A regional health service supplies clinics on islands and in mountain valleys that have no runway. It needs an uncrewed cargo aircraft that takes off and lands vertically on a small pad and cruises on a wing. Two technicians with hand tools bring it by van, assemble it and maintain it. Petrol and mains power are available at the depots. Flights continue in rain and on 30 °C days.

The maker is a small uncrewed-aircraft firm. It has composite, machine, wood and sheet-metal shops, and suppliers for castings, mouldings, forgings, extrusions, printed parts, electronics and standard components.

| Need | Target or limit |
|---|---|
| Production | 24 aircraft a year |
| Payload | 25 kg |
| Cargo box | 180 x 300 x 230 mm, loaded from above |
| Range with payload | 250 km |
| Hover on stored energy | 2 minutes in all |
| Take-off mass, loaded and fuelled | 85 kg |
| Span, for the shelter door | 5.5 m at most |
| Length over everything that turns | 3.0 m at most |
| Longest piece in the van | 2.7 m |
| Limit loads | 2.5 g in flight; touchdown at 1 m/s |
| Loss of one lift motor | controlled descent |
| Emergency stop | on the outside, at least 300 mm from any blade |
| Electrical supply | 89 V nominal, to suit the service's chargers and test bench |
| Cost | €60,000 to build one; €30,000 for all tooling |

**Design reasoning**

**1. Loads start from an honest mass**

The budget is 25 kg of payload, 11 kg of fuel and 49 kg of aircraft. A tally of the chosen materials comes to about 56 kg empty, so I size everything for 92 kg, or 902 N. At 2.5 g the payload presses on the hold with 613 N.

**2. Petrol for distance, batteries for hover**

At 29 m/s, 250 km takes 2.4 hours. Cruise needs an estimated 3 to 4 kW, so batteries alone would have to hold about 8.4 kWh. My two packs hold 1.07 kWh and weigh 6.7 kg; eight times that is 54 kg, which loses. A 5 kW two-stroke therefore drives a generator and its cooling fan. It can sit near the balance point, away from the propeller, and it recharges the packs.

**3. Separate lift and cruise propellers**

Tilting the front rotors would save the pusher. But a hover propeller of 267 mm pitch at 5,600 rpm advances only 25 m/s, less than cruise. The pusher's 457 mm pitch gives 42 m/s at 5,500 rpm.

Four single lift rotors would be simpler, but losing one leaves a corner without lift. Each of the four stations therefore has two coaxial motors.

**4. Fitting the discs into 3 m**

The front rotors are 762 mm. The same size behind would overlap the tail by about 40 mm and also cut the pusher's disc. Moving the rear stations aft of the pusher, and the tail with them, makes the aircraft about 3.08 m long, over the limit. So the rear rotors are 533 mm and turn faster.

A 711 mm pusher would leave only about 20 mm between discs, and booms 50 mm shorter only 25 mm to the tail, which is too tight for blades and booms that move. So the pusher is 660 mm and the booms are 2,425 mm long, which leaves about 45 mm and 75 mm. The smaller disc costs an estimated 2% of cruise power.

**5. What each drive must give**

The hover figures are estimates. Full speed raises thrust by (5,600/4,400)² = 1.6.

| Drive | Needed | Rated / peak |
|---|---|---|
| Front lift | 5.4 N m hover, 8.7 full | 6 / 10.5 N m |
| Rear lift | 4.2 N m hover, 6.8 full | 4.5 / 8 N m |
| Pusher | 5 to 7 N m for 3 to 4 kW at 5,500 rpm | 6 / 10 N m |
| Aileron servo | about 2.2 N m at 28 m/s, 3.4 at 35 | 3 / 5 N m |
| Generator | 6.4 N m for 5 kW at 7,500 rpm | 6.4 / 8 N m |

The upper end of the cruise estimate is above the pusher's rated torque, so its temperature must be tested; if cruise takes more than the rated 3.5 kW, it needs a larger motor. The lift motors drive directly. A front rotor pulls about 200 N at full thrust, well within its 6901 bearings. The servos have 300:1 steel gears; the aileron linkage, arm 40 and horn 68 mm, multiplies torque by 1.7. The small ruddervators use the same servo through a 30 mm parallelogram.

**6. A wing that comes off at the root**

The wing spans 5.0 m. Each half slides on two aluminium joiners and is held by one M6 stud.

- Main joiner, 36 x 4 mm: half the lift at 2.5 g is 1,128 N, about 1.03 m outside the side frame. That is 1,160 N m on 2,900 mm³, or 400 MPa, before relief from the wing's own weight. 7075-T6 yields at about 500 MPa and holds this; 6061-T6 would yield at about 275 MPa.
- The root rib has a window for cables, so a 2 mm 7075 doubler bridges it between the spars.
- Booms, 40 x 1.5 mm 7075: two front rotors at full thrust give 394 N x 661 mm = 260 N m at the clamp, or 155 MPa. The section through the cable holes has about 190 MPa, and the holes' edges about 2.5 times that, close to yield: their fatigue life must be worked out, and the wall thickened if it is too short.

**7. A hold between two frames**

Two 5 mm plywood side frames carry joiners, floor and legs. Four 8 mm square carbon tubes stiffen the floor. If the three below the cargo shared 613 N alone over the 261 mm between the frames, each would have about 115 MPa. The lid lifts off after four screws and an 8 mm slide. It contains no carbon sheet, so the satellite antennas work below it.

**8. Legs that spring along their whole length**

Two 7075 bows, 7 mm thick in front and 8 mm behind, rock between crowned blocks. Bolts pass beside them, so no hole weakens them and the middle bends too. A 1 m/s landing gives an estimated 270 MPa.

**9. Heat and fuel outside the fuselage**

Engine and tanks stand on a tray in an open cage and come off as one unit. A fan on the generator blows through ducts over both cylinders. A bare shield stands between muffler and rear tank. The tanks are in series: the sealed rear one refills from the vented front one, so no tee can draw air.

**10. Processes for 24 a year**

Carbon skins would be lighter and stiffer, but need a mould besides a plug for every panel, and many hours of lay-up. Formed ABS needs only the plugs, so the tooling limit decides for it.

- **Skins, belly, tub:** ABS over plugs, then routed. All are open shells; wing and tail split at their edges.
- **Most ribs, frames, decks:** laser-cut birch plywood, located by tabs, slots and spars.
- **Tail cone, tail fittings, ducts, small brackets:** PA12 printed from powder, where several interfaces meet in one piece.
- **Leg bows, beams, cheeks, boom ribs:** 7075 cut by laser; bows then rolled to generous radii.
- **Pods, boom clamps, motor bodies:** 6061 turned or milled. The pods also cool their motor controllers.
- **Motor shafts:** 420 steel, hardened and ground.
- **Engine shrouds:** bent 5052 with pressed caps, welded.
- **Tanks:** rotationally moulded HDPE.
- **Ruddervators:** sawn spruce.
- **Bought:** carbon tubes, propellers, motor kits, engine, servos, batteries, avionics, connectors and fasteners.

**11. Cables that connect as pieces meet**

Wing cables run between the spars, and boom cables inside the tubes. Blind-mate plugs close at wing, boom and tail. Hover takes 24 kW / 89 V = 270 A, or 34 A for each lift motor, which has its own 70 A fuse. Engine and generator leads pass through two grommets in the belly.

**Order of assembly**

1. Join side frames, joiners, floor and power deck; add bulkheads and leg beams.
2. Fit electronics, tail cone with pusher motor, belly and chin.
3. Bolt on legs, cage and engine tray; bond on the sides.
4. Build and close the wings, slide them on and tighten their studs.
5. Clamp the booms, with pods and motors, under the wings; bolt on the tail.
6. Fit batteries, lid and propellers, then the arming plug last.

For service, servos come out through taped hatches and the engine tray drops from its posts.

**Check against the brief**

| Target | Verdict |
|---|---|
| 24 a year | Processes chosen for it; rate to be tested |
| 25 kg payload | To be tested; floor beams at about 115 MPa under 613 N |
| Cargo box | Met: about 204 x 330 x 260 mm clear, measured between the tips of the wing studs |
| 250 km | To be tested; 8.4 kWh at 0.5 kg/kWh takes about 4.2 kg of the 11 kg of fuel, before generator losses |
| 2 min hover | To be tested; 1.07 kWh / 24 kW = 2.7 min to empty |
| 85 kg | Missed: about 92 kg. Fill only the fuel that 250 km and a reserve are measured to burn; as 11 - 7 = 4 kg would be too little, made pieces other than the joiners, leg bows, booms and wing skins, which have no strength or stiffness to spare, must lose the rest before release, and their stresses be worked out again |
| Span; length | Met: 5.0 m; 2.75 m |
| Longest piece | Met: 2.44 m, a boom with its pods |
| 2.5 g; 1 m/s landing | To be tested; calculated parts stay below yield, but the carbon spars and the fatigue of the boom holes are still to be calculated |
| One lift motor lost | To be tested; its partner gives about 0.8 of the station's share, and the other stations must rebalance. Full current is allowed for 10 s only: the descent must fit into that, or motors, their phase plugs and the 70 A fuses be uprated |
| Emergency stop | Met: about 390 mm from the pusher's blades |
| 89 V | Met: two 44.4 V packs in series |
| Rain; 30 °C | To be tested |
| Two technicians, hand tools | To be tested; wings, booms and tail come off by nuts and socket screws, but the weights to lift must be listed |
| Cost | Not costed: both totals need quotes before release; formed skins, laser-cut frames and bought motor kits serve it |

The weak spots stay open. ABS skins cost mass and stiffness: in hover, wings and booms may twist about 2.3°, and the autopilot must filter a pitch mode near 3.5 Hz. The 45 mm between discs and the 75 mm to the tail must take all movement of blades and booms, and a blade strike could bring the aircraft down. Before release, that movement must be measured at full thrust and in gusts, and proved smaller than the gaps, or booms and skins made stiffer. The model doesn't yet have the lighter pieces that the 85 kg limit needs. If thrust is cut at touchdown, the legs reach an estimated 380 MPa and the cage stays only 15 mm off the ground. Rough ground could use that up, so the legs must become taller unless the service confirms flat pads.

design.py (build123d, millimetres) builds the pieces and their assembly, and ends with product, the parts list, where each made piece names the folder of its shop programs. Its other words: bodies: what moves as one, the first standing still; joins: how the copies of a body hold; joints: a tree, each at 0 in the pose drawn; loops: pins that close a linkage; cables: drawn only; order: each copy with the way it comes from, and how far; show: about six seconds of the product at work; carries: the load of its use; yearly: how many are made in a year; spec: the ratings, loads, sizes and flows of such a product; drives: what moves each axis; tools: tool points with their payload; balances: it walks, flies, swims or balances. Part 1 of 5:

FILE: design.py
"""Hybrid VTOL cargo aircraft: eight coaxial lift rotors, a pusher, an inverted-V tail and an engine-generator."""

import functools
import math

from build123d import *

# x runs toward the left wing tip, the nose points to -y, and y = 0 lies midway between the lift stations.
# The covers of the lid hold no carbon, so the antennas under them see the sky
# Limit loads, at 92 kg: 2.5 g in flight, and a landing at 1 m/s. Screws that go into metal are set with threadlocker

# ---------------------------------------------------------------- general
PLY = 4
BOND, SEAM = 0.15, 0.09  # glue line, and what a skin stops short of a seam
CLEARANCE = {3: 3.4, 4: 4.5, 5: 5.5, 6: 6.6}
PITCH = {3: 0.5, 4: 0.7, 5: 0.8, 6: 1.0}
SINK_D = 6.9  # for ISO 10642 M3 heads
T_NUTS = {3: (4.5, 4, 12, 0.8), 6: (7.5, 9, 18, 1.2)}  # diameter and length of the barrel, and of the flange

# ---------------------------------------------------------------- wing: x along the span, y from the trailing edge, z from the chord
TRAILING_Y, WING_Z = 258, 465
DIHEDRAL, INCIDENCE = 3, 2
WING_WALL, AILERON_WALL, SKIN_WALL = {1: 1.6, -1: 1.0}, 0.8, 1.0  # upper and lower wing skins; ailerons; tail
THICKNESS = 0.12  # NACA 43012 on the wing, NACA 0012 on the tail
CAMBER_SLOPE, CAMBER_KNEE = 0.044, 0.2
ROOT_CHORD, TAPER = 567, 0.087
PANEL = (430, 2200)
# x, leading edge, trailing edge, slant in plan, fullness above and below
FILLET_ROWS = [(135, -730, 96, -0.06, 1.26, 0.7), (163, -682, 56, -0.06, 1.13, 0.75), (183, -650, 35, -0.06, 1.06, 0.8), (205, -621, 20, -0.06, 1.02, 0.85),
               (232, -593, 10, -0.05, 1, 0.9), (265, -571, 4, -0.02, 1, 0.95), (300, -556, 1, 0, 1, 0.98), (350, -542, 0, 0, 1, 1)]
TIP_ROWS = [(2260, -367, 0, 0, 1, 1), (2312, -347, 0, 0, 1, 1.05), (2353, -316, 0, 0, 1.02, 1.15), (2388, -268, 0, 0, 1.06, 1.3),
            (2421, -201, 0, 0, 1.12, 1.45), (2455, -126, 0, 0, 1.2, 1.6), (2484, -61, 0, 0, 1.3, 1.7), (2503, -16, 0, 0, 1.3, 1.7)]
SLANT_ABOUT = -300
ROOT_GAP = 1.0
MAIN_SPAR = dict(y=-310, d=40, bore=36.15, end=1592)
REAR_SPAR = dict(y=-205, d=28, bore=25.4, end=2193)
MAIN_JOINER, REAR_JOINER = (36, 4, 600), (25, 1.5, 190)  # diameter, wall and reach; the main one bears the bending, the short rear one only sets the incidence
JOINER_RADIUS, JOINER_LEAD_IN = 1000, 1
WEB, RIB_END_GAP = 2, 5  # rear webs close the torsion boxes ahead of the control surfaces
AILERON = (977, 2187)
AILERON_GAP, HINGE_Y, SHROUD_Y, AILERON_NOSE = 1.5, -158, -162, 17
HINGE_SHAFT, BUSH_D, BUSH_FLANGE = 10, 14, 18
AILERON_RIB_X, HINGE_LINK, LINK_SLOT = (15, 302, 603), 4, ((0, -20), (12, 24, 3.5))  # from the middle of the aileron
RIB_X = {"Root rib": 300, "Inner hinge rib": 973, "Inner bay rib": 1275, "Servo rib": 1580, "Outer bay rib": 1890, "Outer hinge rib": 2191}
# The root rib passes the fuselage's pitching moment from the spars into the skins; a doubler bridges its harness window
DOUBLER, DOUBLER_ENDS, DOUBLER_CORNER = 2, ((-342, 58), (-180, 40)), 12  # place and depth of each end
DOUBLER_RELIEF = 1  # its window is this much wider all round than the rib's, so that the motor cables lie on wood
STUD_Y, STUD_LENGTH, STUD_PROUD = -365, 210, 14
STUD_SLEEVE, STUD_FLANGE = (10, 7), (18, 2)  # the wing's nut is tightened on a bush in the frame and a sleeve, so it doesn't pull at the root rib
WASHER, NUT = 1.6, 5.2  # M6
HARNESS_MIDDLE, HARNESS_PITCH = -254.5, 12  # between the spars
HARNESS_Y = [HARNESS_MIDDLE + HARNESS_PITCH * k for k in range(-2, 3)]  # four motor cables and the tail servo's
HARNESS_Z, AILERON_LEAD_Z, AILERON_LEAD_HOLE = 17, 34, 6
# Wings, booms and tail plug themselves in as they are pushed home; each socket is set on its screws with its plug in it
PLUG_BODY, PLUG_NOSE, PLUG_PLAY, SOCKET_BODY, SOCKET_MOUTH = (60, 18), (56, 14), 0.3, (64, 22), 1
ROOT_PLUG_X, ROOT_PLUG_Z, ROOT_PLUG, ROOT_NOSE, ROOT_SOCKET, ROOT_SCREW = 131, 20, 18, 19, 20, 17
CRADLE_TOP, BOOM_PLUG, BOOM_NOSE, BOOM_SOCKET = 25, 12, 8, 22
# The boom's socket goes in from below, through a window that the cradle's skirt shuts; a key reaches its screws beside the boom
SOCKET_SCREWS, SOCKET_BRIDGE, SOCKET_WINDOW, CRADLE_DOWEL_Y = [(25, -22), (25, 22)], (17.7, 12), (6, 52, 80), 34.5
SLACK_X, SLACK_Z = (320, 580), (31, -7)  # the cables lie in waves, which let the socket hang out of the wing
PROBE_Y, PROBE_BODY, PROBE_FOOT, PROBE_DROP, PROBE_REACH = -262, (14, 36, 28), -12, 58, 68  # under each wing, in free air and far from the battery cables

# ---------------------------------------------------------------- booms and lift stations
BOOM_SPAN, BOOM_DROP = 630, -31
BOOM_D, BOOM_WALL = 40, 1.5
BOOM_FRONT, BOOM_REAR = -930, 1495
STATION_Y = 870
CLAMP_Y = (-455, -135)
CLAMP_WIDTH, CLAMP_LENGTH, SADDLE_HEIGHT, CAP_EAR, CLAMP_GAP = 68, 24, 53, 12, 0.5
CLAMP_BOLT_X, SADDLE_SCREWS, SADDLE_SCREW_Z = 27, (-7, 7), 47
SADDLE_THREADS, CAP_SINK, BOOM_RIB = {6: 15, 4: 9}, 7, 2
DOWEL, DOWEL_PROUD = (4, 8), 3
POD_D, POD_HALF, POD_EDGE = 136, 25, 3
POD_DECK, POD_WALL, POD_POCKET, POD_CORNER = 3, 2, 50, 7
POD_SCREW, POD_SINK, POD_THREAD, POD_DOWEL_Y = (27, 56), 8, 10, 59
ESC_SIZE, ESC_AT, ESC_SCREW_Y = (28, 58, 32), (37, -9), 23
SUPPLY_PLUG, SUPPLY_NOSE, SUPPLY_Y, SUPPLY_Z = (18, 20, 10), 6, 33, 4.4  # in the bay behind each controller
LEAD_R, LEAD_HOLE, BOOM_LEAD_HOLE, POD_LEAD_HOLE = 39, 14, 10, 20
PHASE_NOSE, PHASE_CUP, PHASE_FLAT = 8, 4, 6  # a lift motor's plug reaches through the pod's deck into its controller
LIFT = dict(d=110, height=36, hub=9, flange=48)
FRONT_LIFT, REAR_LIFT = dict(LIFT, stack=20), dict(LIFT, stack=15)  # the larger front rotors take more torque
PUSHER = dict(d=130, height=56, stack=25, hub=14, flange=60)
BELL_WALL, BELL_TOP, BELL_SKIRT, MAGNET, AIR_GAP = 2, 3, 4, 4.5, 0.5
BASE_FLANGE, BASE_STEP, BASE_STEP_D, STATOR_BORE, SPIGOT_D, SPIGOT = 2, 8, 60, 40, 30, 1.5
BEARING_BORE, BEARING_D, BEARING_WIDTH, BEARING_Z, INNER_RING = 12, 24, 6, 4, 15.8  # 6901
JOURNAL_D, SEAT_D = BEARING_BORE + 0.005, BEARING_D + 0.02  # k5; the outer rings slide into G7 seats, on retaining compound
END_PLAY = 0.15  # the washer is clamped on the shaft's end, so its screw doesn't load the bearings
PUSHER_VENT_D, PUSHER_VENTS = 18, (84, 6, 0)  # circle, count and first angle
LIFT_VENT_D, LIFT_VENTS, LIFT_VENT_Z = 5, 30, 30  # the bell pumps air in under its skirt, through the slots and out of these holes
SHAFT_FLANGE_D, SHAFT_FLANGE, COLLAR_D, PILOT_D, SHAFT_WASHER = 32, 6, 15.5, 10, (5.3, 2)
MOTOR_PCD, PROP_PCD, PROP_PLATE_D, PROP_PLATE = 50, 23, 36, 2
FRONT_ROTOR = (762, 267, 72)  # diameter, pitch, widest chord
REAR_ROTOR = (533, 254, 76)  # they clear the pusher by 45 and the tail by 75; discs of 762 would cut both
PUSHER_PROP = (660, 457, 66)  # it clears the rear rotors by 45; a disc of 711 would leave only 20
BLADE_ROWS = [(0.28, 0.92, 0.14), (0.4, 1, 0.11), (0.55, 0.92, 0.1), (0.7, 0.76, 0.09), (0.85, 0.56, 0.09), (0.95, 0.4, 0.09), (1, 0.26, 0.1)]  # radius, chord, thickness
BLADE_SECTION = [(0, 0), (0.1, 0.7), (0.35, 1), (0.7, 0.65), (1, 0.1)]  # along the chord, thickness
BLADE_ANGLES = {"right front": (162, 60), "left front": (108, 5), "right rear": (10, 110), "left rear": (3, 70)}
PUSHER_Y, PUSHER_Z, PUSHER_ANGLE = 730, 485, 42

# ---------------------------------------------------------------- tail: x down the panel from the apex, y from the trailing edge
TAIL_Y, APEX_Z, TAIL_SLOPE, TAIL_CHORD = 1489, 815, 26, 281  # 75 behind the discs of the rear rotors
TAIL_PANEL, TAIL_SPAN = (72, 670), 734
TAIL_SPARS = [(-225, 16, 14), (-90, 10, 8)]  # y, diameter, bore
TAIL_HINGE_Y, TAIL_SHROUD_Y, TAIL_NOSE = -38, -42, 6.2
TAIL_RIB_X, TAIL_SOCKET, TAIL_LIP, PRINT_WALL = (220, 520), 40, 8, 1.6
TAIL_BOLTS, TAIL_SLEEVE_D, TAIL_LEAD_Y, PEDESTAL = (1325, 1425), 9, 1290, (26, 1275, 1445)
PIVOT_D, PIVOT_LENGTH, PIVOT_OUT = 3, 30, 10
TAIL_SOCKET_Z, TAIL_PLUG_Z, TAIL_PLUG_NOSE = (8, 19.3), (20.5, 32), (6, 8)  # their ends above the boom's axis; diameter and length

# ---------------------------------------------------------------- servos and linkages
SERVO = dict(length=40, width=20, below=28, above=10, offset=10, holes=[(x, y) for x in (-5, 5) for y in (-34, 14)])
THROTTLE_SERVO = dict(length=30, width=10, below=22, above=8, offset=8, holes=[(0, -27), (0, 11)])
LUG, ARM_Z, ARM, LINK_BALL = 2.5, 13, 4, 6
# from hinge to servo, the lengths of arm and horn, and the travel of the surface and of its servo
AILERON_LINK = dict(rod=87, arm=40, horn=68, travel=20, servo=(-34, 38.5))  # full travel asks 2.2 N m of the servo at 28 m/s, and 3.4 at 35
TAIL_LINK = dict(rod=116, arm=30, horn=30, travel=25, servo=(-25, 25))
HATCH, HATCH_LAP, HATCH_WALL, HATCH_TAPE, ARM_SLOT = (100, 76, 8), 8, 1, 0.2, (12, 56, 4)

# ---------------------------------------------------------------- fuselage
HOOD_WALL, SIDE_WALL, BELLY_WALL = 1.5, 1.2, 1.2  # the covers' wall, which also sets the inner face of the sides; the walls of sides and of belly and chin
CROWN_Y, CROWN_Z, NOSE_RADIUS, BACK_RADIUS, BACK_SLOPE = -290, 618, 2700, 3500, 5.5
# y, half width and height of the shoulder, half width at the height of the hem
HOOD_ROWS = [(-1040, 86, 502, 146), (-915, 112, 531, 167), (-820, 124, 548, 178), (-670, 136, 570, 190), (-515, 144, 586, 199), (-290, 146, 598, 204),
             (-55, 130, 594, 196), (135, 104, 580, 172), (370, 72, 560, 130), (620, 42, 539, 90), (750, 27, 528, 74)]
HEM_Z, SIDE_BULGE = 430, 0.35
NOSE_Y, SKIRT_Y, SKIRT_Z = -1012, -830, 435
HOOD_END = [(621, 537), (700, 502), (700, 455)]
NOTCH = [(40, 621), (28, 575), (16, 510), (8, 425)]
SPINE_D, SPINE_WALL, SPINE_SINK, SPINE_GAP = 14, 1, 8, 8
SEAL_D, SEAL_X, SEAL_Z = 4.5, 8.2, 4  # a cord, bonded to spine and cover, shuts the gap on each side of the spine against rain
# The covers are held by five formers, by a tube under each long edge that laps inside the side panel, and by a hook under each tail
LIP_D, LIP_BORE, LIP_INSET, LIP_Y = 6, 4, 6.5, (-1000, 418)
HOOK_AT, HOOK, HOOK_TOE, HOOK_GRIP, LID_SLIDE = (36, 552), (10, 20), (6, 2), 2.6, 8  # the lid slides forward to free its hooks
RIM_Z, BELLY_DRAFT, BILGE = 450, 4, 45
# y, height of the keel, height of the rim
HULL_ROWS = [(-1005, 496, 505), (-920, 459, 480), (-830, 424, RIM_Z), (-760, 392, RIM_Z), (-700, 371, RIM_Z), (-645, 368, RIM_Z), (-608, 338, RIM_Z), (-565, 305, RIM_Z),
             (100, 305, RIM_Z), (142, 338, RIM_Z), (180, 368, RIM_Z), (240, 371, RIM_Z), (330, 392, RIM_Z), (430, 410, RIM_Z), (730, 425, 462)]
BULKHEAD_Y = {"Nose bulkhead": -828, "Front bulkhead": -638, "Middle bulkhead": -425, "Rear bulkhead": 179, "Tail bulkhead": 428}
BELLY_Y = (-830, 430)
CONE_WALL, CONE_END, FIREWALL, CONE_OUTLET = 1.6, 6, 3, (645, 60, 110)
CONE_LAND_Y, CONE_LAND_Z = (640, 690), (468, 494)  # a land on each flank of the tail cone, to which the end of the side is bonded
FIREWALL_SLEEVE = (7, 4.3, CONE_END)  # the motor's screws clamp these, and not the nylon
FRAME_X, FRAME, FRAME_TOP, FRAME_TAB = 125, 5, 60, (-35, 5)
FLOOR_Z, FLOOR_Y, KEEL_Z, KEEL_END = 316, (-562, 95), 309, 72  # the side frames reach below the floor, whose tabs lie in their slots
FLOOR_TABS, FLOOR_TAB = (-540, -485, -410, -348, -285, -225, -165, -96, -45, 5, 50), 24
FLOOR_BEAM, FLOOR_BEAM_Y = (8, 1, 244), (-285, -165, -45, 88)  # square carbon tubes under the cross bars: side, wall and length
POWER_DECK_Z, POWER_DECK_Y, DECK_TABS = 438, -60, (-20, 130)
AVIONICS_Z, AVIONICS_HALF, AVIONICS_TABS = 455, 150, (-100, 100)
LONGERON_X, LONGERON_D = 42, 12
LID_FORMER_Y = {"Tip former": -985, "Nose former": -770, "Middle former": -230, "Rear former": 300, "Tail former": 412}
LID_SCREW_Y = {"Nose lid post": -815, "Front lid post": -651, "Middle lid post": -412, "Rear lid post": 192}
LID_POST, LID_SLEEVE = (26, 22, 18), (6, 4.2, 12.2)
FORMER_DEPTH, TIP_FORMER_DEPTH = (30, 12), (20, 9)  # in the middle and at the ends; the one in the cooling inlet is shallow
NOSE_WINDOW, BAFFLE, BAFFLE_WALL, DRAIN_D, DRAIN_X = (500, 220, 52), (22, 14), 1.2, 6, (-50, 50)  # the baffle's depth, and its reach below the window
TUB_SIZE, TUB_Y, TUB_WALL, TUB_DRAFT, CARGO_STRAP_Y = (210, 480, 112), -165, 1.2, 4, (-305, -145)
FLOOR_WINDOWS = [(x, y, 76, 100) for x in (-48, 48) for y in (-345, -225, -105, 15)]
TUB_KEY_D, TUB_KEY_Y, TUB_KEY_Z = 16, (-182, -88), 83  # a key reaches the screws of the engine controller

# ---------------------------------------------------------------- legs and cage
LEG_Y, LEG_WIDTH, LEG_TOP, LEG_TRACK, LEG_LEAN, LEG_RADIUS = (-666, 207), 50, 362, 636, 10.5, 128
FRONT_LEG, REAR_LEG = 7, 8  # thickness; the rear bow carries two thirds of the weight
# A bow has no holes: it rocks between two pairs of crowned blocks, which are bolted tight on sleeves beside it, so that its whole length springs
# A landing at 1 m/s gives 2.6 g and 270 MPa; with the thrust cut it gives 380 MPa, and the cage stays 15 mm off the ground
CLAMP_X, LEG_BLOCK, CROWN, LEG_CAP, LEG_PLAY = 112, (10, 70), 5, 10, 0.2  # width and length of a block, the radius of its crown, the cap's height
LEG_SLEEVE, SLEEVE_SEAT, LEG_BOLT_Y, LEG_LUG = (8, 5.3), 2, 29.5, (8.5, 5, 4)  # a lug's distance from the bolt, its radius and its blend; the lugs bear on the sleeves
SADDLE_EAR, SADDLE_BOLT_Y, SADDLE_THREAD, SADDLE_EYE, SADDLE_SLOT = 13, 18, 12, (15, 14), (17, 78, 8.4)
LEG_SADDLE, LEG_BEAM, LEG_OFFSET = 27, (256, LEG_WIDTH, 6), LEG_Y[1] - BULKHEAD_Y["Rear bulkhead"]
CHEEK, CHEEK_Y, CHEEK_Z = 2.5, (-100, 59), (-91, -42)  # outward from its bulkhead, and up the side frame
TRAY_Z, TRAY, CAGE_TOP_Z, CAGE_TOP = 100, 2.5, 297, 2.5
SPACER_D, SPACER_BORE, SPACER = 16, 8, FLOOR_Z - CAGE_TOP_Z - CAGE_TOP
BEARER = (20, 12, 1.5)  # channel under the engine's feet
CAGE_HALF, CAGE_Y, CAGE_RAIL = 206, (-640, 178), 21
POST_D, POST_X, POST_Y = 10, 196, [-600 + 252 * k for k in range(4)]
HANGER_X, HANGER_Y, POST_BORE, POST_THREAD = 118, (-545, *POST_Y[1:3], 75), 4, 12
LEG_CLAMPS = [(-CLAMP_X, 0), (CLAMP_X, 0)]
LEG_BOLTS, SADDLE_BOLTS = ([(x, way * y) for x, _ in LEG_CLAMPS for way in (-1, 1)] for y in (LEG_BOLT_Y, SADDLE_BOLT_Y))
HANGERS = [(x, y) for x in (-HANGER_X, HANGER_X) for y in HANGER_Y]
POSTS = [(x, y) for x in (-POST_X, POST_X) for y in POST_Y]
TRAY_LONG_BARS = [(-133, 6), (-70, 16), (0, 6), (70, 16), (133, 6)]
TRAY_CROSS_BARS = [(-570, 8), (-515, 8), (-460, 8), (-385, 16), (-305, 20), (-235, 20), (-160, 8), (-74, 22), (0, 8), (52, 8), (105, 8)]
TANK_SIZE, TANK_Y, TANK_CORNER, TANK_EDGE, TANK_WALL = (360, 200, 185), (-515, 52), 70, 22, 2.5
TANK_GROOVES, GROOVE_RADIUS, GROOVE_DEPTH, GROOVE_EDGE = (47, 100, 153), 7, 3.5, 6
OUTLET_Z, FILLER_Z, TANK_PORT_D, FITTING_D, BUSHING_LIP, BARB, STRAP_X, STRAP = 30, 128, 16, 12, 2, (18, 12), 44, (25, 1.5)
TOP_PORT_Y, PICK_UP, PICK_UP_Y, HOSE_X = 45, (11, 24), -30, 187
FAIRING_Y, FAIRING_SCREWS = -619, [(-40, -631), (40, -631)]
FAIRING_ROWS = [(0, 84, 26), (22, 108, 47), (55, 120, 60), (100, 124, 65), (150, 122, 60), (197, 114, 46)]  # height, half width, depth
FAIRING_SEAM_Z, FAIRING_SEAM = 100, (3, 0.7)  # the seam round its middle: width and depth

# ---------------------------------------------------------------- engine: about the crankshaft, which lies along y
ENGINE_Y, ENGINE_Z = -245, 208
ENGINE_FEET, MOUNT_D, MOUNT = [(x, y) for x in (-70, 70) for y in (-60, 10)], 25, 30
SHROUD_X, SHROUD_SIZE, SHROUD_CORNER, SHROUD_EDGE, SHROUD_SCREW_Y = (100, 215), (152, 108), 24, 17, 48
CAP_PANEL, PANEL_RISE, PANEL_SLOPE, PANEL_BLEND = (78, 66, 12), 3, 30, 4  # the raised panel between the cap's screws
# At 7500 rpm the fan blows 100 l/s against 700 Pa through a duct into the front of each shroud and across the fins, which stay under 150 C on a 30 C day
# The air leaves at 70 C round the shroud's lower rear corner, downward and below the top of the heat shield
SHROUD_WALL, SHROUD_SEAM_X, SHROUD_INLET, SHROUD_WINDOW = 1, 196, (106, 184), (56, 6)
SHROUD_OUTLET, OUTLET_TOP, OUTLET_FRONT, SPARK_HOLE = (108, 191), -2, 40, 20
HEAD_X, FIN_X, FIN_SIZE = SHROUD_X[1] - SHROUD_WALL, range(107, 204, 6), (110, 100, 20)
SPARK_X, SPARK_Z, SPARK_Y, SPARK_D, SPARK_CAP = 181, 14, (44, 62), 9, (16, 42)  # the plugs point aft, and their caps stand out of the shrouds
TAPER_Y, TAPER_D, CRANK_KEY = (-88, -106), (17, 13.4), (3, 5, 13)  # 1:5, with a DIN 6888 key
GUARD_D, GUARD_Y, GUARD_WALL, GUARD_EAR, GUARD_SCREW_X = 119, (-60, -135), 1.3, 3, 68
PLENUM_D, DUCT_X, DUCT_TAPER, DUCT_BEVEL, DUCT_Y = 164, 188, 15, 48, -SHROUD_SIZE[0] / 2 - 0.5
FAN_D, FAN_EYE, FAN_HEIGHT, FAN_WALL, FAN_HUB, FAN_PCD, FAN_GAP = 140, 100, 30, 1.6, (54, 3), 42, 3
FAN_BLADES, BLADE_ROOT, BLADE_LAG = 13, 46, 20  # each blade's tip trails its root by this angle
ROTOR_FACE, ROTOR_HUB_D, ROTOR_VENT_D, ROTOR_VENTS = 8, 30, 13, (72, 8, 22.5)  # the fan also draws air through the generator
COVER, COVER_SCREWS, GRILLE_BAR, GRILLE_D = 2, [(x, y) for x in (-76, 76) for y in (-34, 34)], 1.4, (14, 30, 46, 62, 78)
AIR_FILTER, FILTER_NECK, THROTTLE_MOUTH = (56, 30), (46, 12, 10), (40, -44)  # the neck's diameter, length and grip; the mouth's diameter and place
MUFFLER_X, MUFFLER_Y, MUFFLER_Z, MUFFLER_SECTION = (-300, 110), 117, -34, (34, 58)
MUFFLER_CORNER, MUFFLER_CAP, MUFFLER_LAP, MUFFLER_SEAM = 16, 30, (4, 0.8), (1.6, 3)  # the domed end cap's length, the lap that joins it, and the folded seam along the top
EXHAUST_X, EXHAUST_Z, EXHAUST_D, EXHAUST_Y, MUFFLER_BOLT_X = 78, -22, 22, 72, 58
TAILPIPE_X, TAILPIPE_WAY, TAILPIPE, MUFFLER_WALL = -272, (-1, 1, -2), (20, 44), 1  # it blows down and away, 90 mm outboard of the tanks
INTAKE_Y, INTAKE_Z, INTAKE_X, THROTTLE_X = 52, -76, -150, -182
SHIELD_X, SHIELD_Y, SHIELD_HEIGHT, SHIELD_FOOT, SHIELD = (-180, 180), -87, 120, 24, 0.6  # bare, so that it throws the muffler's heat back from the rear tank
SHIELD_SCREWS, SHIELD_SCREW_Y, SHIELD_BEND = (-133, -70, 70, 133), 13, 1
FILTER_AT, PUMP_AT, INJECTOR_AT, INJECTOR_PLUG = (-197, -540), (-120, -385), (27, -28), (-22, -12)
BELLY_PORTS, BELLY_PORT_D, BELLY_GROMMET, BELLY_GROMMET_Z = {1: (152, -392), -1: (-152, -298)}, 24, (24.6, 21.5, 10), 303

# ---------------------------------------------------------------- electrics
# x and z of the runs past the hold, which lie over and outside the side frames
LANES = {"plus": (-138, 547), "minus": (-127, 547), "wings": (121, 536), "engine": (-135, 535), "regulator": (133, 536), "stop": (143, 536)}
LANE_NOTCH, LANE_Y = (134, 537, 36, 36, 6), (-510, -50)
MOTOR_CABLE, PUSHER_CABLE, BATTERY_CABLE = 8, 11, 10
PACK_SIZE, PACK_Y = (90, 126, 150), -495
POWER_BOARD, POWER_BOARD_Y, BOARD_SPACER = (140, 200, 2.4), 66, 5
POWER_BOARD_HOLES = [(x, y) for x in (-64, 64) for y in (-94, -24, 94)]
POWER_PADS = {"plus": (-17, 84), "minus": (17, 84), "generator": (58, 37), "pusher": (-58, 58), "regulators": (-58, 37)}
MOTOR_PAD_X, MOTOR_PAD_Y = 58, (-80, -66, -52, -38)
BUS_CAPACITORS = [(-12, 17), (12, 17)]  # 18 across and 35 tall; they stand 8 behind the rear joiner
SERVO_BOARD, SERVO_BOARD_AT = (132, 90, 1.6), (0, -690)
SERVO_BOARD_HOLES = [(x, y) for x in (-61, 0, 61) for y in (-40, 40)]
SERVO_BOARD_PLUGS = {"regulator 1": (-58, -13), "regulator 2": (-58, 13), "controller": (-29, -37), "radio": (17, -37), "stop": (42, -37),
                     "right wing": (-28, 37), "left wing": (28, 37), "engine": (58, -22), "monitor": (58, -2), "contactor": (58, 20)}
# length, width, height and screw spacing of the boxed units
UNITS = {"Flight controller": (90, 50, 30, 70), "Regulator": (62, 42, 20, 46), "Battery monitor": (62, 42, 16, 46), "Radio": (62, 40, 16, 46), "Satellite receiver": (54, 44, 22, 40), "Rangefinder": (34, 26, 24, 20),
         "Contactor": (56, 50, 46, 40), "Arming socket": (96, 46, 44, 83), "Rectifier": (130, 70, 30, 70), "Engine controller": (110, 64, 26, 90), "Pusher controller": (96, 42, 22, 80),
         "Fuel pump": (66, 26, 30, 44)}
# Rectifier and pusher controller stand outside, with their fins along the airflow: in cruise their 130 W and 70 W warm them by 20 K and 30 K
FINS, FIN_WALL = {"Rectifier": (12, 18), "Pusher controller": (6, 16)}, 1.4  # count and height
RECTIFIER_X, RECTIFIER_SCREW_X = CAGE_HALF + 37, (-22, 22)  # on the ends of the engine bearers, left of the cage
CONTROLLER_Y, CONTROLLER_PAD, CONTROLLER_LEADS = 505, 3, {"supply": (-20, 0, 13), "signal": (0, -10, 5), "phases": (20, 0, 13)}  # under the tail cone; place and diameter of each lead's hole
TAPPED_UNITS, UNIT_FOOT = ("Rangefinder", "Rectifier", "Engine controller", "Fuel pump"), 3  # the others are screwed down through their feet
AVIONICS = [("Flight controller", -20, -772), ("Regulator", -105, -725), ("Regulator", -105, -675), ("Radio", 105, -725), ("Satellite receiver", 85, -785),
            ("Battery monitor", 105, -675)]
RANGEFINDER_Z, CONTACTOR_AT, SIDE_UNIT_AT, PUSHER_LEAD_Z = 440, (-30, 446), (-300, -68), PUSHER_Z - LEAD_R
# The arming plug and the stop button are worked from outside, on the left flank and clear of the rotors' discs
ARMING_Y, ARMING_Z, ARMING_LEADS = -586, -1, {"return": (-22, -8), "feed": (-4, -8), "tap": (-13, 8)}  # on the left side frame; the leads' places on the socket's base
ARMING_PLUG, ARMING_SCREW = (70, 33, 30, 64), (5, 16, 10)  # the plug's width, thickness, depth in the socket and length; its screw's thread, head and reach
STOP_AT, STOP_D = (385, 505), 16

# ---------------------------------------------------------------- frames of reference
ROLLED = Pos(0, TRAILING_Y, WING_Z) * Rot(0, -DIHEDRAL, 0)
WING = ROLLED * Rot(-INCIDENCE, 0, 0)
MEAN_LINE = Rot(-math.degrees(math.atan(CAMBER_SLOPE)), 0, 0)
HINGE = Pos(0, HINGE_Y, -HINGE_Y * CAMBER_SLOPE) * MEAN_LINE
TAIL = Pos(0, TAIL_Y, APEX_Z) * Rot(0, TAIL_SLOPE, 0)
TAIL_HINGE = Pos(0, TAIL_HINGE_Y, 0)
BOOM_X, _, BOOM_Z = (ROLLED * Pos(BOOM_SPAN, 0, BOOM_DROP)).position
ALONG_X, ALONG_Y, OVER = Rot(0, 90, 0), Rot(-90, 0, 0), Rot(0, 180, 0)
ON_BASE = (Align.CENTER, Align.CENTER, Align.MIN)
UNDER = (Align.CENTER, Align.CENTER, Align.MAX)
TAIL_MIDDLE = sum(TAIL_PANEL) / 2
TAIL_SERVO_X = TAIL_MIDDLE - ARM_Z - ARM / 2
TANK_OUTLET, TANK_FILLER = Pos(0, TANK_SIZE[1] / 2, OUTLET_Z) * ALONG_Y, Pos(TANK_SIZE[0] / 2, 0, FILLER_Z) * ALONG_X
TANK_TOP = Pos(0, TOP_PORT_Y, TANK_SIZE[2])
RIB_END_Y, TAIL_RIB_END_Y = HINGE_Y - AILERON_NOSE - RIB_END_GAP, TAIL_SHROUD_Y - 8
DOUBLER_X = RIB_X["Root rib"] + (PLY + DOUBLER) / 2 + BOND
LINK_X = RIB_X["Servo rib"] + (PLY + HINGE_LINK) / 2 + BOND
PROBE_X = RIB_X["Outer bay rib"] - (PLY + PROBE_BODY[0]) / 2 - BOND
BOOM_SOCKET_Z = BOOM_DROP + CRADLE_TOP + BOOM_PLUG
AILERON_ARM_X = RIB_X["Servo rib"] + PLY / 2 + ARM_Z + ARM / 2


# ================================================================ lines and lofts
def sin(degrees):
    return math.sin(math.radians(degrees))


def cos(degrees):
    return math.cos(math.radians(degrees))


def tan(degrees):
    return math.tan(math.radians(degrees))


def spaced(first, last, count):
    return [first + (last - first) * k / (count - 1) for k in range(count)]


def ring_of(diameter, count=4, start=45):
    return [(diameter / 2 * cos(start + 360 * k / count), diameter / 2 * sin(start + 360 * k / count)) for k in range(count)]


def faired(rows, t):
    """The row at t, on curves that pass through the given rows and never overshoot them."""
    rates = [[(v - u) / (b[0] - a[0]) for u, v in zip(a, b)] for a, b in zip(rows, rows[1:])]
    slopes = [rates[0], *([2 * p * q / (p + q) if p * q > 0 else 0 for p, q in zip(a, b)] for a, b in zip(rates, rates[1:])), rates[-1]]
    k = sum(row[0] < t for row in rows[1:-1])
    h = rows[k + 1][0] - rows[k][0]
    s = (t - rows[k][0]) / h
    return [(1 + 2 * s) * (1 - s) ** 2 * a + s * (1 - s) ** 2 * h * p + s * s * (3 - 2 * s) * b + s * s * (s - 1) * h * q
            for a, b, p, q in zip(rows[k], rows[k + 1], slopes[k], slopes[k + 1])]


def outline(*runs):
    """A closed wire through runs of points: one is a corner, three are an arc, more are a spline; lines join the runs."""
    runs = [[Vector(p) for p in run] if isinstance(run, list) else [Vector(run)] for run in runs]
    edges = []
    for run, following in zip(runs, runs[1:] + runs[:1]):
        if len(run) == 3:
            edges.append(Edge.make_three_point_arc(*run))
        elif len(run) > 3:
            edges.append(Edge.make_spline(run, parameters=list(range(len(run)))))
        if (run[-1] - following[0]).length > 1e-6:
            edges.append(Edge.make_line(run[-1], following[0]))
    return Wire(edges)


def mirrored(runs):
    """The runs of the other half of a section, in the order that closes it."""
    flip = lambda p: (-p[0], *tuple(p)[1:])
    return [[flip(p) for p in run[::-1]] if isinstance(run, list) else flip(run) for run in runs[::-1]]


def prism(wire, along):
    return Solid.extrude(Face(wire), Vector(along))


def rod(diameter, start, end):
    start, end = Vector(start), Vector(end)
    return Solid.make_cylinder(diameter / 2, (end - start).length, Plane(start, z_dir=end - start))


def tapped(size, depth):
    """A blind tapped hole down from the current locations, drilled three pitches deeper."""
    Cylinder(size / 2, depth, align=UNDER, mode=Mode.SUBTRACT)
    Cylinder((size - PITCH[size]) / 2, depth + 3 * PITCH[size], align=UNDER, mode=Mode.SUBTRACT)


def turned(profile):
    """A solid of revolution about z through (radius, z) corners."""
    return Solid.revolve(Face(outline(*[(r, 0, z) for r, z in profile])), 360, Axis.Z)


def other_hand(part):
    return part.mirror(Plane.YZ)


# ---------------------------------------------------------------- aerofoils
def straight_row(x):
    return (x, -(ROOT_CHORD - TAPER * x), 0, 0, 1, 1)


def wing_row(x):
    if x < PANEL[0]:
        return faired([*FILLET_ROWS, straight_row(PANEL[0]), straight_row(PANEL[1])], x)
    if x > PANEL[1]:
        return faired([straight_row(PANEL[0]), straight_row(PANEL[1]), *TIP_ROWS], x)
    return straight_row(x)


def tail_row(x):
    return (x, -TAIL_CHORD, 0, 0, 1, 1)


def foil_point(row, u, side, camber):
    x, lead, trail, slant, above, below = row
    half = 5 * THICKNESS * (0.2969 * math.sqrt(u) - 0.126 * u - 0.3516 * u**2 + 0.2843 * u**3 - 0.1036 * u**4)
    mean = camber * (1 - u - max(1 - u / CAMBER_KNEE, 0) ** 3)
    y = lead + (trail - lead) * u
    return Vector(x + slant * (y - SLANT_ABOUT), y, (trail - lead) * (mean + side * half) * (above if side > 0 else below) + side * SEAM * u)


def foil(rows, x, side, out=0.0, aft=None):
    """One surface of an aerofoil, from the nose aft, lying so far outside the inner face of its skin."""
    row, camber = rows(x), CAMBER_SLOPE if rows is wing_row else 0
    last = 1 if aft is None else (aft - row[1]) / (row[2] - row[1])
    sweep = rows(x + 0.5)[1] - rows(x - 0.5)[1]
    points = []
    for angle in spaced(0, 90, 21):
        u = last * (1 - cos(angle))
        way = (foil_point(row, min(u + 1e-4, 1), side, camber) - foil_point(row, u - 1e-4, side, camber)).normalized() if u else Vector(0, 0, side)
        normal = Vector(-row[3] * way.Z, -way.Z, way.Y) * side
        points.append(foil_point(row, u, side, camber) + normal * out * math.hypot(1, sweep * (1 - u) * normal.Y))
    return points


def foil_section(rows, x, out, aft):
    return outline(foil(rows, x, 1, out, aft), foil(rows, x, -1, out, aft)[::-1])


def skin_section(rows, x, side, wall, aft=None):
    inner, (*outer, last) = foil(rows, x, side, 0, aft), foil(rows, x, side, wall, aft)
    for face in (inner, outer):
        face[0] += Vector(0, 0, side * SEAM)
    return outline(inner, [inner[-1] + Vector(0, 0, wall**2 / (last.Z - inner[-1].Z)), *outer[::-1]])


def on_mean_line(y):
    return (y, -y * CAMBER_SLOPE)


# ---------------------------------------------------------------- fuselage lines
def roof_z(y):
    """The height of the roof on the centre line: two arcs and a straight back."""
    run, knee = y - CROWN_Y, BACK_RADIUS * sin(BACK_SLOPE)
    if run > knee:
        return CROWN_Z - BACK_RADIUS * (1 - cos(BACK_SLOPE)) - (run - knee) * tan(BACK_SLOPE)
    radius = NOSE_RADIUS if run < 0 else BACK_RADIUS
    return CROWN_Z - radius + math.sqrt(radius**2 - run**2)


def cover_z(x, y):
    _, shoulder_x, shoulder_z, _ = faired(HOOD_ROWS, y)
    return roof_z(y) + (shoulder_z - roof_z(y)) * abs(x) / shoulder_x


def side_x(y, z, inset=0.0):
    """The half width of the hood, or of a face that lies so far inside it."""
    _, shoulder_x, shoulder_z, hem_x = faired(HOOD_ROWS, y)
    t = (shoulder_z - z) / (shoulder_z - HEM_Z)
    lean = (hem_x - shoulder_x) / (shoulder_z - HEM_Z) * (1 + SIDE_BULGE * (1 - 2 * t))
    return shoulder_x + (hem_x - shoulder_x) * (t + SIDE_BULGE * t * (1 - t)) - inset * math.hypot(1, lean)


def hull_half(y, inset=0.0, above=0.0):
    """The bilge and the rim of the belly at y, so far inside its outer face; the wall may run on above the rim."""
    _, keel, rim = faired(HULL_ROWS, y)
    ramp = faired(HULL_ROWS, y + 0.5)[1] - faired(HULL_ROWS, y - 0.5)[1]
    radius = BILGE * math.tanh((rim - keel) / BILGE * 0.7)
    centre_x = side_x(y, rim, HOOD_WALL + 0.6) - (rim - keel - radius) * tan(BELLY_DRAFT) - radius / cos(BELLY_DRAFT)
    centre_z, radius = keel + radius + inset * (math.hypot(1, ramp) - 1), radius - inset
    bilge = [(centre_x + radius * sin(a), y, centre_z - radius * cos(a)) for a in spaced(0, 90 - BELLY_DRAFT, 7)]
    return [bilge, (bilge[-1][0] + (rim + above - bilge[-1][2]) * tan(BELLY_DRAFT), y, rim + above)]


def hull_wall(y, wall):
    outer, (bilge, rim) = hull_half(y), hull_half(y, wall)
    inner = [rim, bilge[::-1]]
    return outline(*mirrored(outer), *outer, *inner, *mirrored(inner))


def cone_section(y, inset=0.0):
    shoulder_z = faired(HOOD_ROWS, y)[2] - HOOD_WALL - 0.5 - inset
    half = [*hull_half(y, inset), (side_x(y, shoulder_z, HOOD_WALL + 0.4 + inset), y, shoulder_z)]
    return outline(*half, (0, y, roof_z(y) - HOOD_WALL - 0.4 - inset), *mirrored(half))


def spine_point(y):
    slope = roof_z(y + 0.5) - roof_z(y - 0.5)
    return Vector(0, y, roof_z(y)) - Vector(0, -slope, 1).normalized() * SPINE_SINK


def spine_z(y):
    return roof_z(y) - SPINE_SINK * math.hypot(1, roof_z(y + 0.5) - roof_z(y - 0.5))


def frame_x(z, face=-1):
    """Where the inner (-1) or outer (1) face of a side frame lies at a height."""
    return (FRAME_X + face * FRAME / 2 - (z - WING_Z) * sin(DIHEDRAL)) / cos(DIHEDRAL)


def in_wing(y, z):
    """A point of the frame that has the dihedral only, in the frame of the wing."""
    return tuple((Rot(INCIDENCE, 0, 0) * Pos(0, y, z)).position)[1:]


def in_rolled(y):
    """A point of the wing's mean line, in the frame that has the dihedral only."""
    return tuple((Rot(-INCIDENCE, 0, 0) * Pos(0, *on_mean_line(y))).position)[1:]


# ================================================================ wing
WING_STATIONS = [*spaced(135, 300, 12), 322, 350, 385, 430, 490, 580, 710, 890, 1110, 1340, 1570, 1770, 1930, 2040, 2120, 2170, *spaced(2210, 2503, 13)]


@functools.cache
def fillet_toe(side):
    """Where the root fillet of a skin meets the side of the hood, in plan."""
    points = []
    for k in range(21):
        inside, outside = WING_STATIONS[0], RIB_X["Root rib"]
        while outside - inside > 0.01:
            x = (inside + outside) / 2
            point = foil(wing_row, x, side, WING_WALL[side] * (side < 0))[k]
            at = (WING * Pos(point)).position
            inside, outside = (inside, x) if at.X > side_x(at.Y, at.Z) + ROOT_GAP else (x, outside)
        points.append((point.X, point.Y))
    return points


def root_trim(side):
    """What is trimmed off a skin at its root, in plan."""
    nose, *toe = fillet_toe(side)
    start = (nose[0] + 1.5, nose[1])
    toe = [(start[0] + side * 2, start[1] - 45), start, *[point for point in toe if point[1] > nose[1] + 35]]
    return Wire([Edge.make_spline(toe), *Wire.make_polygon([toe[-1], (toe[-1][0] - 6, 130), (40, 130), (40, -850), (toe[0][0], -850), toe[0]], close=False).edges()])


def aileron_cutout():
    """The centre and the size of the aileron's opening, in plan."""
    return (sum(AILERON) / 2, 0), (AILERON[1] - AILERON[0] + 2 * AILERON_GAP, -2 * SHROUD_Y, 3)


def hatch_y(hinge_y, link):
    """The middle of the opening through which a servo is changed."""
    return hinge_y - link["rod"] - SERVO["offset"]


def lower_skin_openings():
    """Centre and size of the windows for the boom saddles, the boom's plug, the servo and the air-data probe."""
    saddles = [((BOOM_SPAN, y), (CLAMP_WIDTH + 4, CLAMP_LENGTH + 6, 3.5)) for y in CLAMP_Y]
    return [*saddles, ((BOOM_SPAN + SOCKET_WINDOW[0], HARNESS_MIDDLE), (*SOCKET_WINDOW[1:], 4)), ((AILERON_ARM_X, hatch_y(HINGE_Y, AILERON_LINK)), HATCH),
            ((PROBE_X, PROBE_Y), (PROBE_BODY[0] + 1, PROBE_BODY[1] + 1, 3.5))]


@functools.cache
def wing_skin(side):
    shell = Solid.make_loft([skin_section(wing_row, x, side, WING_WALL[side]) for x in WING_STATIONS])
    root = prism(root_trim(side).translate((0, 0, -150)), (0, 0, 300))
    with BuildPart() as skin:
        add(shell)
        add(root, mode=Mode.SUBTRACT)
        with BuildSketch():
            for centre, size in [aileron_cutout(), *(lower_skin_openings() if side < 0 else [])]:
                with Locations(centre):
                    RectangleRounded(*size)
        extrude(amount=100, both=True, mode=Mode.SUBTRACT)
    return skin.part.fix()


def make_left_upper_skin():
    return wing_skin(1)


def make_left_lower_skin():
    return wing_skin(-1)


def make_right_upper_skin():
    return other_hand(wing_skin(1))


def make_right_lower_skin():
    return other_hand(wing_skin(-1))


def servo_opening(at):
    """The window and screw holes of a servo whose output lies at a place in the current sketch."""
    with Locations(at):
        with Locations((-SERVO["offset"], 0)):
            Rectangle(SERVO["length"] + 0.4, SERVO["width"] + 0.4, mode=Mode.SUBTRACT)
        with Locations(*[(y, x) for x, y in SERVO["holes"]]):
            Circle(1.6, mode=Mode.SUBTRACT)


def rib_blank(rows, x, thickness, aft):
    """A rib's outline as a sketch, taken on the side where the aerofoil is thinner."""
    return Plane.YZ.offset(x + thickness / 2).to_local_coords(Face(foil_section(rows, x + thickness / 2, -BOND, aft)))


def spar_holes(x):
    for spar in (MAIN_SPAR, REAR_SPAR):
        if x < spar["end"]:
            with Locations(on_mean_line(spar["y"])):
                Circle(spar["d"] / 2 + 0.1, mode=Mode.SUBTRACT)


def harness_window(relief=0):
    with Locations(in_wing(HARNESS_MIDDLE, HARNESS_Z)):
        SlotOverall(62 + 2 * relief, 16 + 2 * relief, mode=Mode.SUBTRACT)
    with Locations(in_wing(HARNESS_MIDDLE, AILERON_LEAD_Z)):
        Circle(AILERON_LEAD_HOLE / 2, mode=Mode.SUBTRACT)


def wing_rib(name):
    x = RIB_X[name]
    blank = rib_blank(wing_row, x, PLY, RIB_END_Y if AILERON[0] < x < AILERON[1] else -16)
    with BuildPart() as rib:
        with BuildSketch(Plane.YZ):
            add(blank)
            spar_holes(x)
            if name == "Root rib":
                harness_window()
                with Locations(on_mean_line(STUD_Y)):
                    Circle(CLEARANCE[6] / 2, mode=Mode.SUBTRACT)
                with Locations(on_mean_line(-450)):
                    SlotOverall(70, 18, mode=Mode.SUBTRACT)
            elif name == "Servo rib":
                servo_opening(Location((*on_mean_line(HINGE_Y - AILERON_LINK["rod"]), 0), -math.degrees(math.atan(CAMBER_SLOPE))))
            else:
                with Locations(on_mean_line(PROBE_Y - 58 if name == "Outer bay rib" else HARNESS_MIDDLE)):
                    SlotOverall(46, 20, mode=Mode.SUBTRACT)
            if "hinge" in name:
                with Locations(on_mean_line(HINGE_Y)):
                    Circle(BUSH_D / 2 + 0.1, mode=Mode.SUBTRACT)
        extrude(amount=PLY / 2, both=True)
    return rib.part


def make_root_rib():
    return wing_rib("Root rib")


def make_root_doubler():
    """It is bonded on the outer face of the root rib and round both spars, and stays clear of the skins."""
    upper, lower = ([(y, on_mean_line(y)[1] + side * depth / 2) for y, depth in DOUBLER_ENDS] for side in (1, -1))
    with BuildPart() as doubler:
        with BuildSketch(Plane.YZ) as plan:
            Polygon(*lower, *upper[::-1], align=None)
            fillet(plan.vertices(), DOUBLER_CORNER)
            spar_holes(DOUBLER_X)
            harness_window(DOUBLER_RELIEF)
        extrude(amount=DOUBLER / 2, both=True)
    return doubler.part


def make_inner_hinge_rib():
    return wing_rib("Inner hinge rib")


def make_inner_bay_rib():
    return wing_rib("Inner bay rib")


def make_servo_rib():
    return wing_rib("Servo rib")


def make_outer_bay_rib():
    return wing_rib("Outer bay rib")


def make_outer_hinge_rib():
    return wing_rib("Outer hinge rib")


def boom_rib(x):
    blank = rib_blank(wing_row, x, BOOM_RIB, CLAMP_Y[1] + 25)
    screws = [in_wing(y + dy, BOOM_DROP + SADDLE_SCREW_Z) for y in CLAMP_Y for dy in SADDLE_SCREWS]
    with BuildPart() as rib:
        with BuildSketch(Plane.YZ):
            add(blank)
            spar_holes(x)
            harness_window()
            with Locations(on_mean_line(-385)):
                SlotOverall(76, 32, mode=Mode.SUBTRACT)
            with Locations(on_mean_line(-168)):
                Circle(11, mode=Mode.SUBTRACT)
            with Locations(*screws):
                Circle(CLEARANCE[4] / 2, mode=Mode.SUBTRACT)
        extrude(amount=BOOM_RIB / 2, both=True)
    return rib.part


def make_inner_boom_rib():
    return boom_rib(BOOM_SPAN - (CLAMP_WIDTH + BOOM_RIB) / 2)


def make_outer_boom_rib():
    return boom_rib(BOOM_SPAN + (CLAMP_WIDTH + BOOM_RIB) / 2)


def rear_web(rows, span, front):
    """A strip that is bonded between both skins and on the ends of the ribs; y runs along the span."""
    edges = [[(0, x, foil(rows, x, side, 0, front + BOND + WEB)[-1].Z - side * BOND / 2) for x in spaced(*span, 5)] for side in (1, -1)]
    section = Face(outline(edges[0], edges[1][::-1]))
    with BuildPart() as web:
        extrude(section, WEB / 2, both=True)
    return web.part


def web_place(frame, front):
    return frame * Pos(0, front + BOND + WEB / 2, 0) * Rot(0, 0, -90)


def make_inner_web():
    return rear_web(wing_row, (RIB_X["Inner hinge rib"] + PLY / 2 + BOND, LINK_X - HINGE_LINK / 2 - BOND), RIB_END_Y)


def make_outer_web():
    return rear_web(wing_row, (LINK_X + HINGE_LINK / 2 + BOND, RIB_X["Outer hinge rib"] - PLY / 2 - BOND), RIB_END_Y)

def make_plug_bridge():
    """It is bonded between the spars, and holds the wing's plug."""
    with BuildPart() as bridge:
        with BuildSketch(Plane.YZ):
            with Locations((HARNESS_MIDDLE - 1, ROOT_PLUG_Z)):
                RectangleRounded(PLUG_BODY[0] + 26, PLUG_BODY[1] + 6, 2)
            with Locations((HARNESS_MIDDLE, ROOT_PLUG_Z)):
                Rectangle(PLUG_BODY[0] + 2 * BOND, PLUG_BODY[1] + 2 * BOND, mode=Mode.SUBTRACT)
            for spar in (MAIN_SPAR, REAR_SPAR):
                drillings(spar["d"] + 2 * BOND, in_rolled(spar["y"]))
        extrude(amount=ROOT_PLUG / 2, both=True)
    return bridge.part


def make_socket_bridge():
    """It is bonded between the spars, against the outer boom rib, and takes the screws of the boom's socket."""
    (length, height), foot = SOCKET_BRIDGE, BOOM_SOCKET_Z + UNIT_FOOT
    with BuildPart() as bridge:
        with BuildSketch(Plane.YZ):
            with Locations((HARNESS_MIDDLE - 1, foot)):
                Rectangle(SOCKET_BODY[0] + 24, height, align=(Align.CENTER, Align.MIN))
            for spar in (MAIN_SPAR, REAR_SPAR):
                drillings(spar["d"] + 2 * BOND, in_rolled(spar["y"]))
        extrude(amount=length / 2, both=True)
        with Locations(*[(0, HARNESS_MIDDLE + y, foot) for _, y in SOCKET_SCREWS]):
            Cylinder(2, height, align=ON_BASE, mode=Mode.SUBTRACT)
    return bridge.part


def tube(diameter, bore, length):
    with BuildPart() as piece:
        with BuildSketch():
            Circle(diameter / 2)
            Circle(bore / 2, mode=Mode.SUBTRACT)
        extrude(amount=length)
    return piece.part


def spar_length(spar):
    return spar["end"] - FRAME_X - FRAME / 2


STUD_SLEEVE_X = (FRAME_X + FRAME / 2, RIB_X["Root rib"] - PLY / 2 - WASHER - NUT)
STUD_BUSH_PROFILE = [(STUD_SLEEVE[0] / 2, -FRAME), (STUD_SLEEVE[0] / 2, 0), (STUD_FLANGE[0] / 2, 0), (STUD_FLANGE[0] / 2, STUD_FLANGE[1])]


def make_stud_sleeve():
    return tube(*STUD_SLEEVE, STUD_SLEEVE_X[1] - STUD_SLEEVE_X[0])


def make_stud_bush():
    with BuildPart() as bush:
        add(turned([(STUD_SLEEVE[1] / 2, -FRAME), *STUD_BUSH_PROFILE, (STUD_SLEEVE[1] / 2, STUD_FLANGE[1])]))
    return bush.part


def joiner(diameter, wall, reach):
    """A shallow V that lies along both spars; its origin is where their axes meet."""
    tangent = JOINER_RADIUS * tan(DIHEDRAL)
    way = Vector(cos(DIHEDRAL), 0, sin(DIHEDRAL))
    back = Vector(-way.X, 0, way.Z)
    with BuildPart() as piece:
        with BuildLine() as path:
            Line(back * reach, back * tangent)
            TangentArc(back * tangent, way * tangent, tangent=-back)
            Line(way * tangent, way * reach)
        with BuildSketch(Plane(back * reach, x_dir=(0, 1, 0), z_dir=-back)):
            Circle(diameter / 2)
            Circle(diameter / 2 - wall, mode=Mode.SUBTRACT)
        sweep(path=path.line)
        chamfer([end.outer_wire().edge() for end in piece.faces().filter_by(GeomType.PLANE)], JOINER_LEAD_IN)
    return piece.part


def make_main_joiner():
    return joiner(*MAIN_JOINER)


def make_rear_joiner():
    return joiner(*REAR_JOINER)


# ---------------------------------------------------------------- control surfaces
def aileron_wedge():
    """The angle of an aileron's flat faces, which run from its round nose to the trailing edge."""
    return math.degrees(math.asin((AILERON_NOSE - AILERON_WALL - SEAM) / -HINGE_Y))


def aileron_face(x, radius, aft=-HINGE_Y, side=1):
    """The nose and the end of the flat face of an aileron, for a nose of that radius."""
    wedge = aileron_wedge()
    nose = [(x, -radius * cos(a), side * radius * sin(a)) for a in spaced(math.degrees(SEAM / radius), 90 + wedge, 3)]
    return nose, (x, aft, side * (radius - aft * sin(wedge)) / cos(wedge))


def make_aileron_skin():
    half = (AILERON[1] - AILERON[0]) / 2
    (nose, edge), (inner_nose, inner_edge) = aileron_face(-half, AILERON_NOSE), aileron_face(-half, AILERON_NOSE - AILERON_WALL)
    section = Face(outline(nose, edge, inner_edge, inner_nose[::-1]))
    with BuildPart() as skin:
        extrude(section, 2 * half, dir=(1, 0, 0))
        with BuildSketch(), Locations(LINK_SLOT[0]):
            RectangleRounded(*LINK_SLOT[1])
        extrude(amount=AILERON_NOSE, mode=Mode.SUBTRACT)
    return skin.part


def make_hinge_link():
    """The aileron's middle bearing: it rings the rear spar and the hinge shaft."""
    spar = -math.dist(on_mean_line(HINGE_Y), on_mean_line(REAR_SPAR["y"]))
    with BuildPart() as link:
        with BuildSketch(Plane.YZ):
            with Locations((spar / 2, 0)):
                SlotCenterToCenter(-spar, 17)
            with Locations((spar, 0)):
                Circle(REAR_SPAR["d"] / 2 + 4)
                Circle(REAR_SPAR["d"] / 2 + 0.15, mode=Mode.SUBTRACT)
            Circle(HINGE_SHAFT / 2 + 0.2, mode=Mode.SUBTRACT)
        extrude(amount=HINGE_LINK / 2, both=True)
    return link.part


def foil_under(rows, x, y, out):
    """The point at y that lies so far outside the inner face of a lower skin, in the plane yz."""
    point = foil(rows, x, -1, out, y)[-1]
    return Vector(0, point.Y, point.Z)


def hatch_arc(rows, x, wall, hinge_y, link, out=0):
    """Front, middle and rear of a hatch's inner face, or of a face so far outside it."""
    half = HATCH[1] / 2 + HATCH_LAP
    return [foil_under(rows, x, hatch_y(hinge_y, link) + way * half, wall + HATCH_TAPE + out) for way in (-1, 0, 1)]


def servo_hatch(rows, x, wall, hinge_y, link):
    """A cover that laps the opening in a lower skin, with a slot for the servo's arm."""
    width, length, corner = HATCH
    inner, outer = (hatch_arc(rows, x, wall, hinge_y, link, out) for out in (0, HATCH_WALL))
    section = Face(outline(inner, outer[::-1]))
    with BuildPart() as hatch:
        extrude(section, width, both=True)
        with BuildSketch():
            with Locations((0, hatch_y(hinge_y, link))):
                RectangleRounded(width + 2 * HATCH_LAP, length + 2 * HATCH_LAP - 1, corner + HATCH_LAP)
            with Locations((0, hinge_y - link["rod"])):
                RectangleRounded(*ARM_SLOT, mode=Mode.SUBTRACT)
        extrude(amount=40, both=True, mode=Mode.INTERSECT)
    return hatch.part


WING_HATCH, TAIL_HATCH = (wing_row, AILERON_ARM_X, WING_WALL[-1], HINGE_Y, AILERON_LINK), (tail_row, 0, SKIN_WALL, TAIL_HINGE_Y, TAIL_LINK)


def make_wing_hatch():
    return servo_hatch(*WING_HATCH)


def make_tail_hatch():
    return servo_hatch(*TAIL_HATCH)


def wing_hatch_place():
    """It leans with the taper of the wing."""
    y = hatch_y(HINGE_Y, AILERON_LINK)
    inboard, outboard = (foil_under(wing_row, AILERON_ARM_X + way / 2, y, 0).Z for way in (-1, 1))
    return WING * Pos(AILERON_ARM_X, 0, 0) * Rot(0, math.degrees(inboard - outboard), 0)


def make_aileron_rib():
    radius, aft = AILERON_NOSE - AILERON_WALL - BOND, -HINGE_Y - 14
    (upper, top), (lower, bottom) = aileron_face(0, radius, aft), aileron_face(0, radius, aft, -1)
    section = Face(outline([lower[-1], upper[0], upper[-1]], top, bottom))
    with BuildPart() as rib:
        extrude(section, PLY / 2, both=True)
        Cylinder(HINGE_SHAFT / 2 + 0.1, PLY, rotation=(0, 90, 0), mode=Mode.SUBTRACT)
    return rib.part


BUSH_PROFILE = [(HINGE_SHAFT / 2 + 0.05, -PLY), (BUSH_D / 2 - 0.5, -PLY), (BUSH_D / 2, 0.5 - PLY), (BUSH_D / 2, 0), (BUSH_FLANGE / 2, 0), (BUSH_FLANGE / 2, 1.8), (HINGE_SHAFT / 2 + 0.05, 1.8)]


def make_hinge_bush():
    with BuildPart() as bush:
        add(turned(BUSH_PROFILE))
    return bush.part


def horn(nose, wedge, start, length, arm):
    """A horn under a control surface, about its hinge; the foot lies on the flat face."""
    under = lambda y, down=0: (y, -(nose + BOND - y * sin(wedge)) / cos(wedge) - down)
    with BuildPart() as piece:
        with BuildSketch(Plane.YZ):
            Polygon(under(start), under(start, 2), under(start + length, 2), under(start + length), align=None)
        extrude(amount=10, both=True)
        with BuildSketch(Plane.YZ):
            Polygon(under(start, 1), (-4.5, 2 - arm), (3.5, -3.5 - arm), under(start + length, 2), under(start + length, 1), align=None)
            with Locations((0, -arm)):
                Circle(5)
                Circle(1.6, mode=Mode.SUBTRACT)
        extrude(amount=ARM / 2, both=True)
    return piece.part


def make_aileron_horn():
    return horn(AILERON_NOSE, aileron_wedge(), 10, 50, AILERON_LINK["horn"])


def make_tail_horn():
    wedge = math.degrees(math.atan((TAIL_NOSE - 1) / -TAIL_HINGE_Y))
    return horn(TAIL_NOSE * cos(wedge), wedge, 6, 26, TAIL_LINK["horn"])


RUDDERVATOR_SECTION = [(-5.5, -2.5), (0, -TAIL_NOSE), (-TAIL_HINGE_Y, -1), (-TAIL_HINGE_Y, 1), (0, TAIL_NOSE), (-5.5, 2.5)]
RUDDERVATOR_LENGTH = TAIL_PANEL[1] - TAIL_PANEL[0] - 1


def make_ruddervator():
    with BuildPart() as surface:
        with BuildSketch(Plane.YZ):
            Polygon(*RUDDERVATOR_SECTION, align=None)
        extrude(amount=RUDDERVATOR_LENGTH / 2, both=True)
        with Locations(*[Pos(end * RUDDERVATOR_LENGTH / 2, 0, 0) * Rot(0, end * 90, 0) for end in (1, -1)]):
            Cylinder(3.1 / 2, PIVOT_LENGTH - PIVOT_OUT + 1, align=UNDER, mode=Mode.SUBTRACT)
    return surface.part


# ================================================================ tail
TAIL_OPENING = ((0, hatch_y(TAIL_HINGE_Y, TAIL_LINK)), HATCH)


def make_tail_upper_skin():
    half = (TAIL_PANEL[1] - TAIL_PANEL[0]) / 2 - SEAM
    section = Face(skin_section(tail_row, -half, 1, SKIN_WALL, TAIL_SHROUD_Y))
    with BuildPart() as skin:
        extrude(section, 2 * half, dir=(1, 0, 0))
    return skin.part


def make_tail_lower_skin():
    plain = make_tail_upper_skin()
    with BuildPart() as skin:
        add(plain)
        with BuildSketch(), Locations(TAIL_OPENING[0]):
            RectangleRounded(*TAIL_OPENING[1])
        extrude(amount=30, mode=Mode.SUBTRACT)
    return skin.part


def tail_rib(servo):
    blank = rib_blank(tail_row, 0, PLY, TAIL_RIB_END_Y)
    with BuildPart() as rib:
        with BuildSketch(Plane.YZ):
            add(blank)
            for y, diameter, _ in TAIL_SPARS:
                with Locations((y, 0)):
                    Circle(diameter / 2 + 0.1, mode=Mode.SUBTRACT)
            if servo:
                servo_opening((TAIL_HINGE_Y - TAIL_LINK["rod"], 0))
                with Locations((TAIL_LEAD_Y - TAIL_Y - 4, 0)):
                    Circle(4, mode=Mode.SUBTRACT)
            else:
                with Locations((-165, 0)):
                    SlotOverall(88, 16, mode=Mode.SUBTRACT)
        extrude(amount=PLY / 2, both=True)
    return rib.part


def make_tail_rib():
    return tail_rib(False)


def make_tail_servo_rib():
    return tail_rib(True)


def make_tail_web():
    return rear_web(tail_row, (TAIL_PANEL[0] + BOND, TAIL_PANEL[1] - BOND), TAIL_RIB_END_Y)
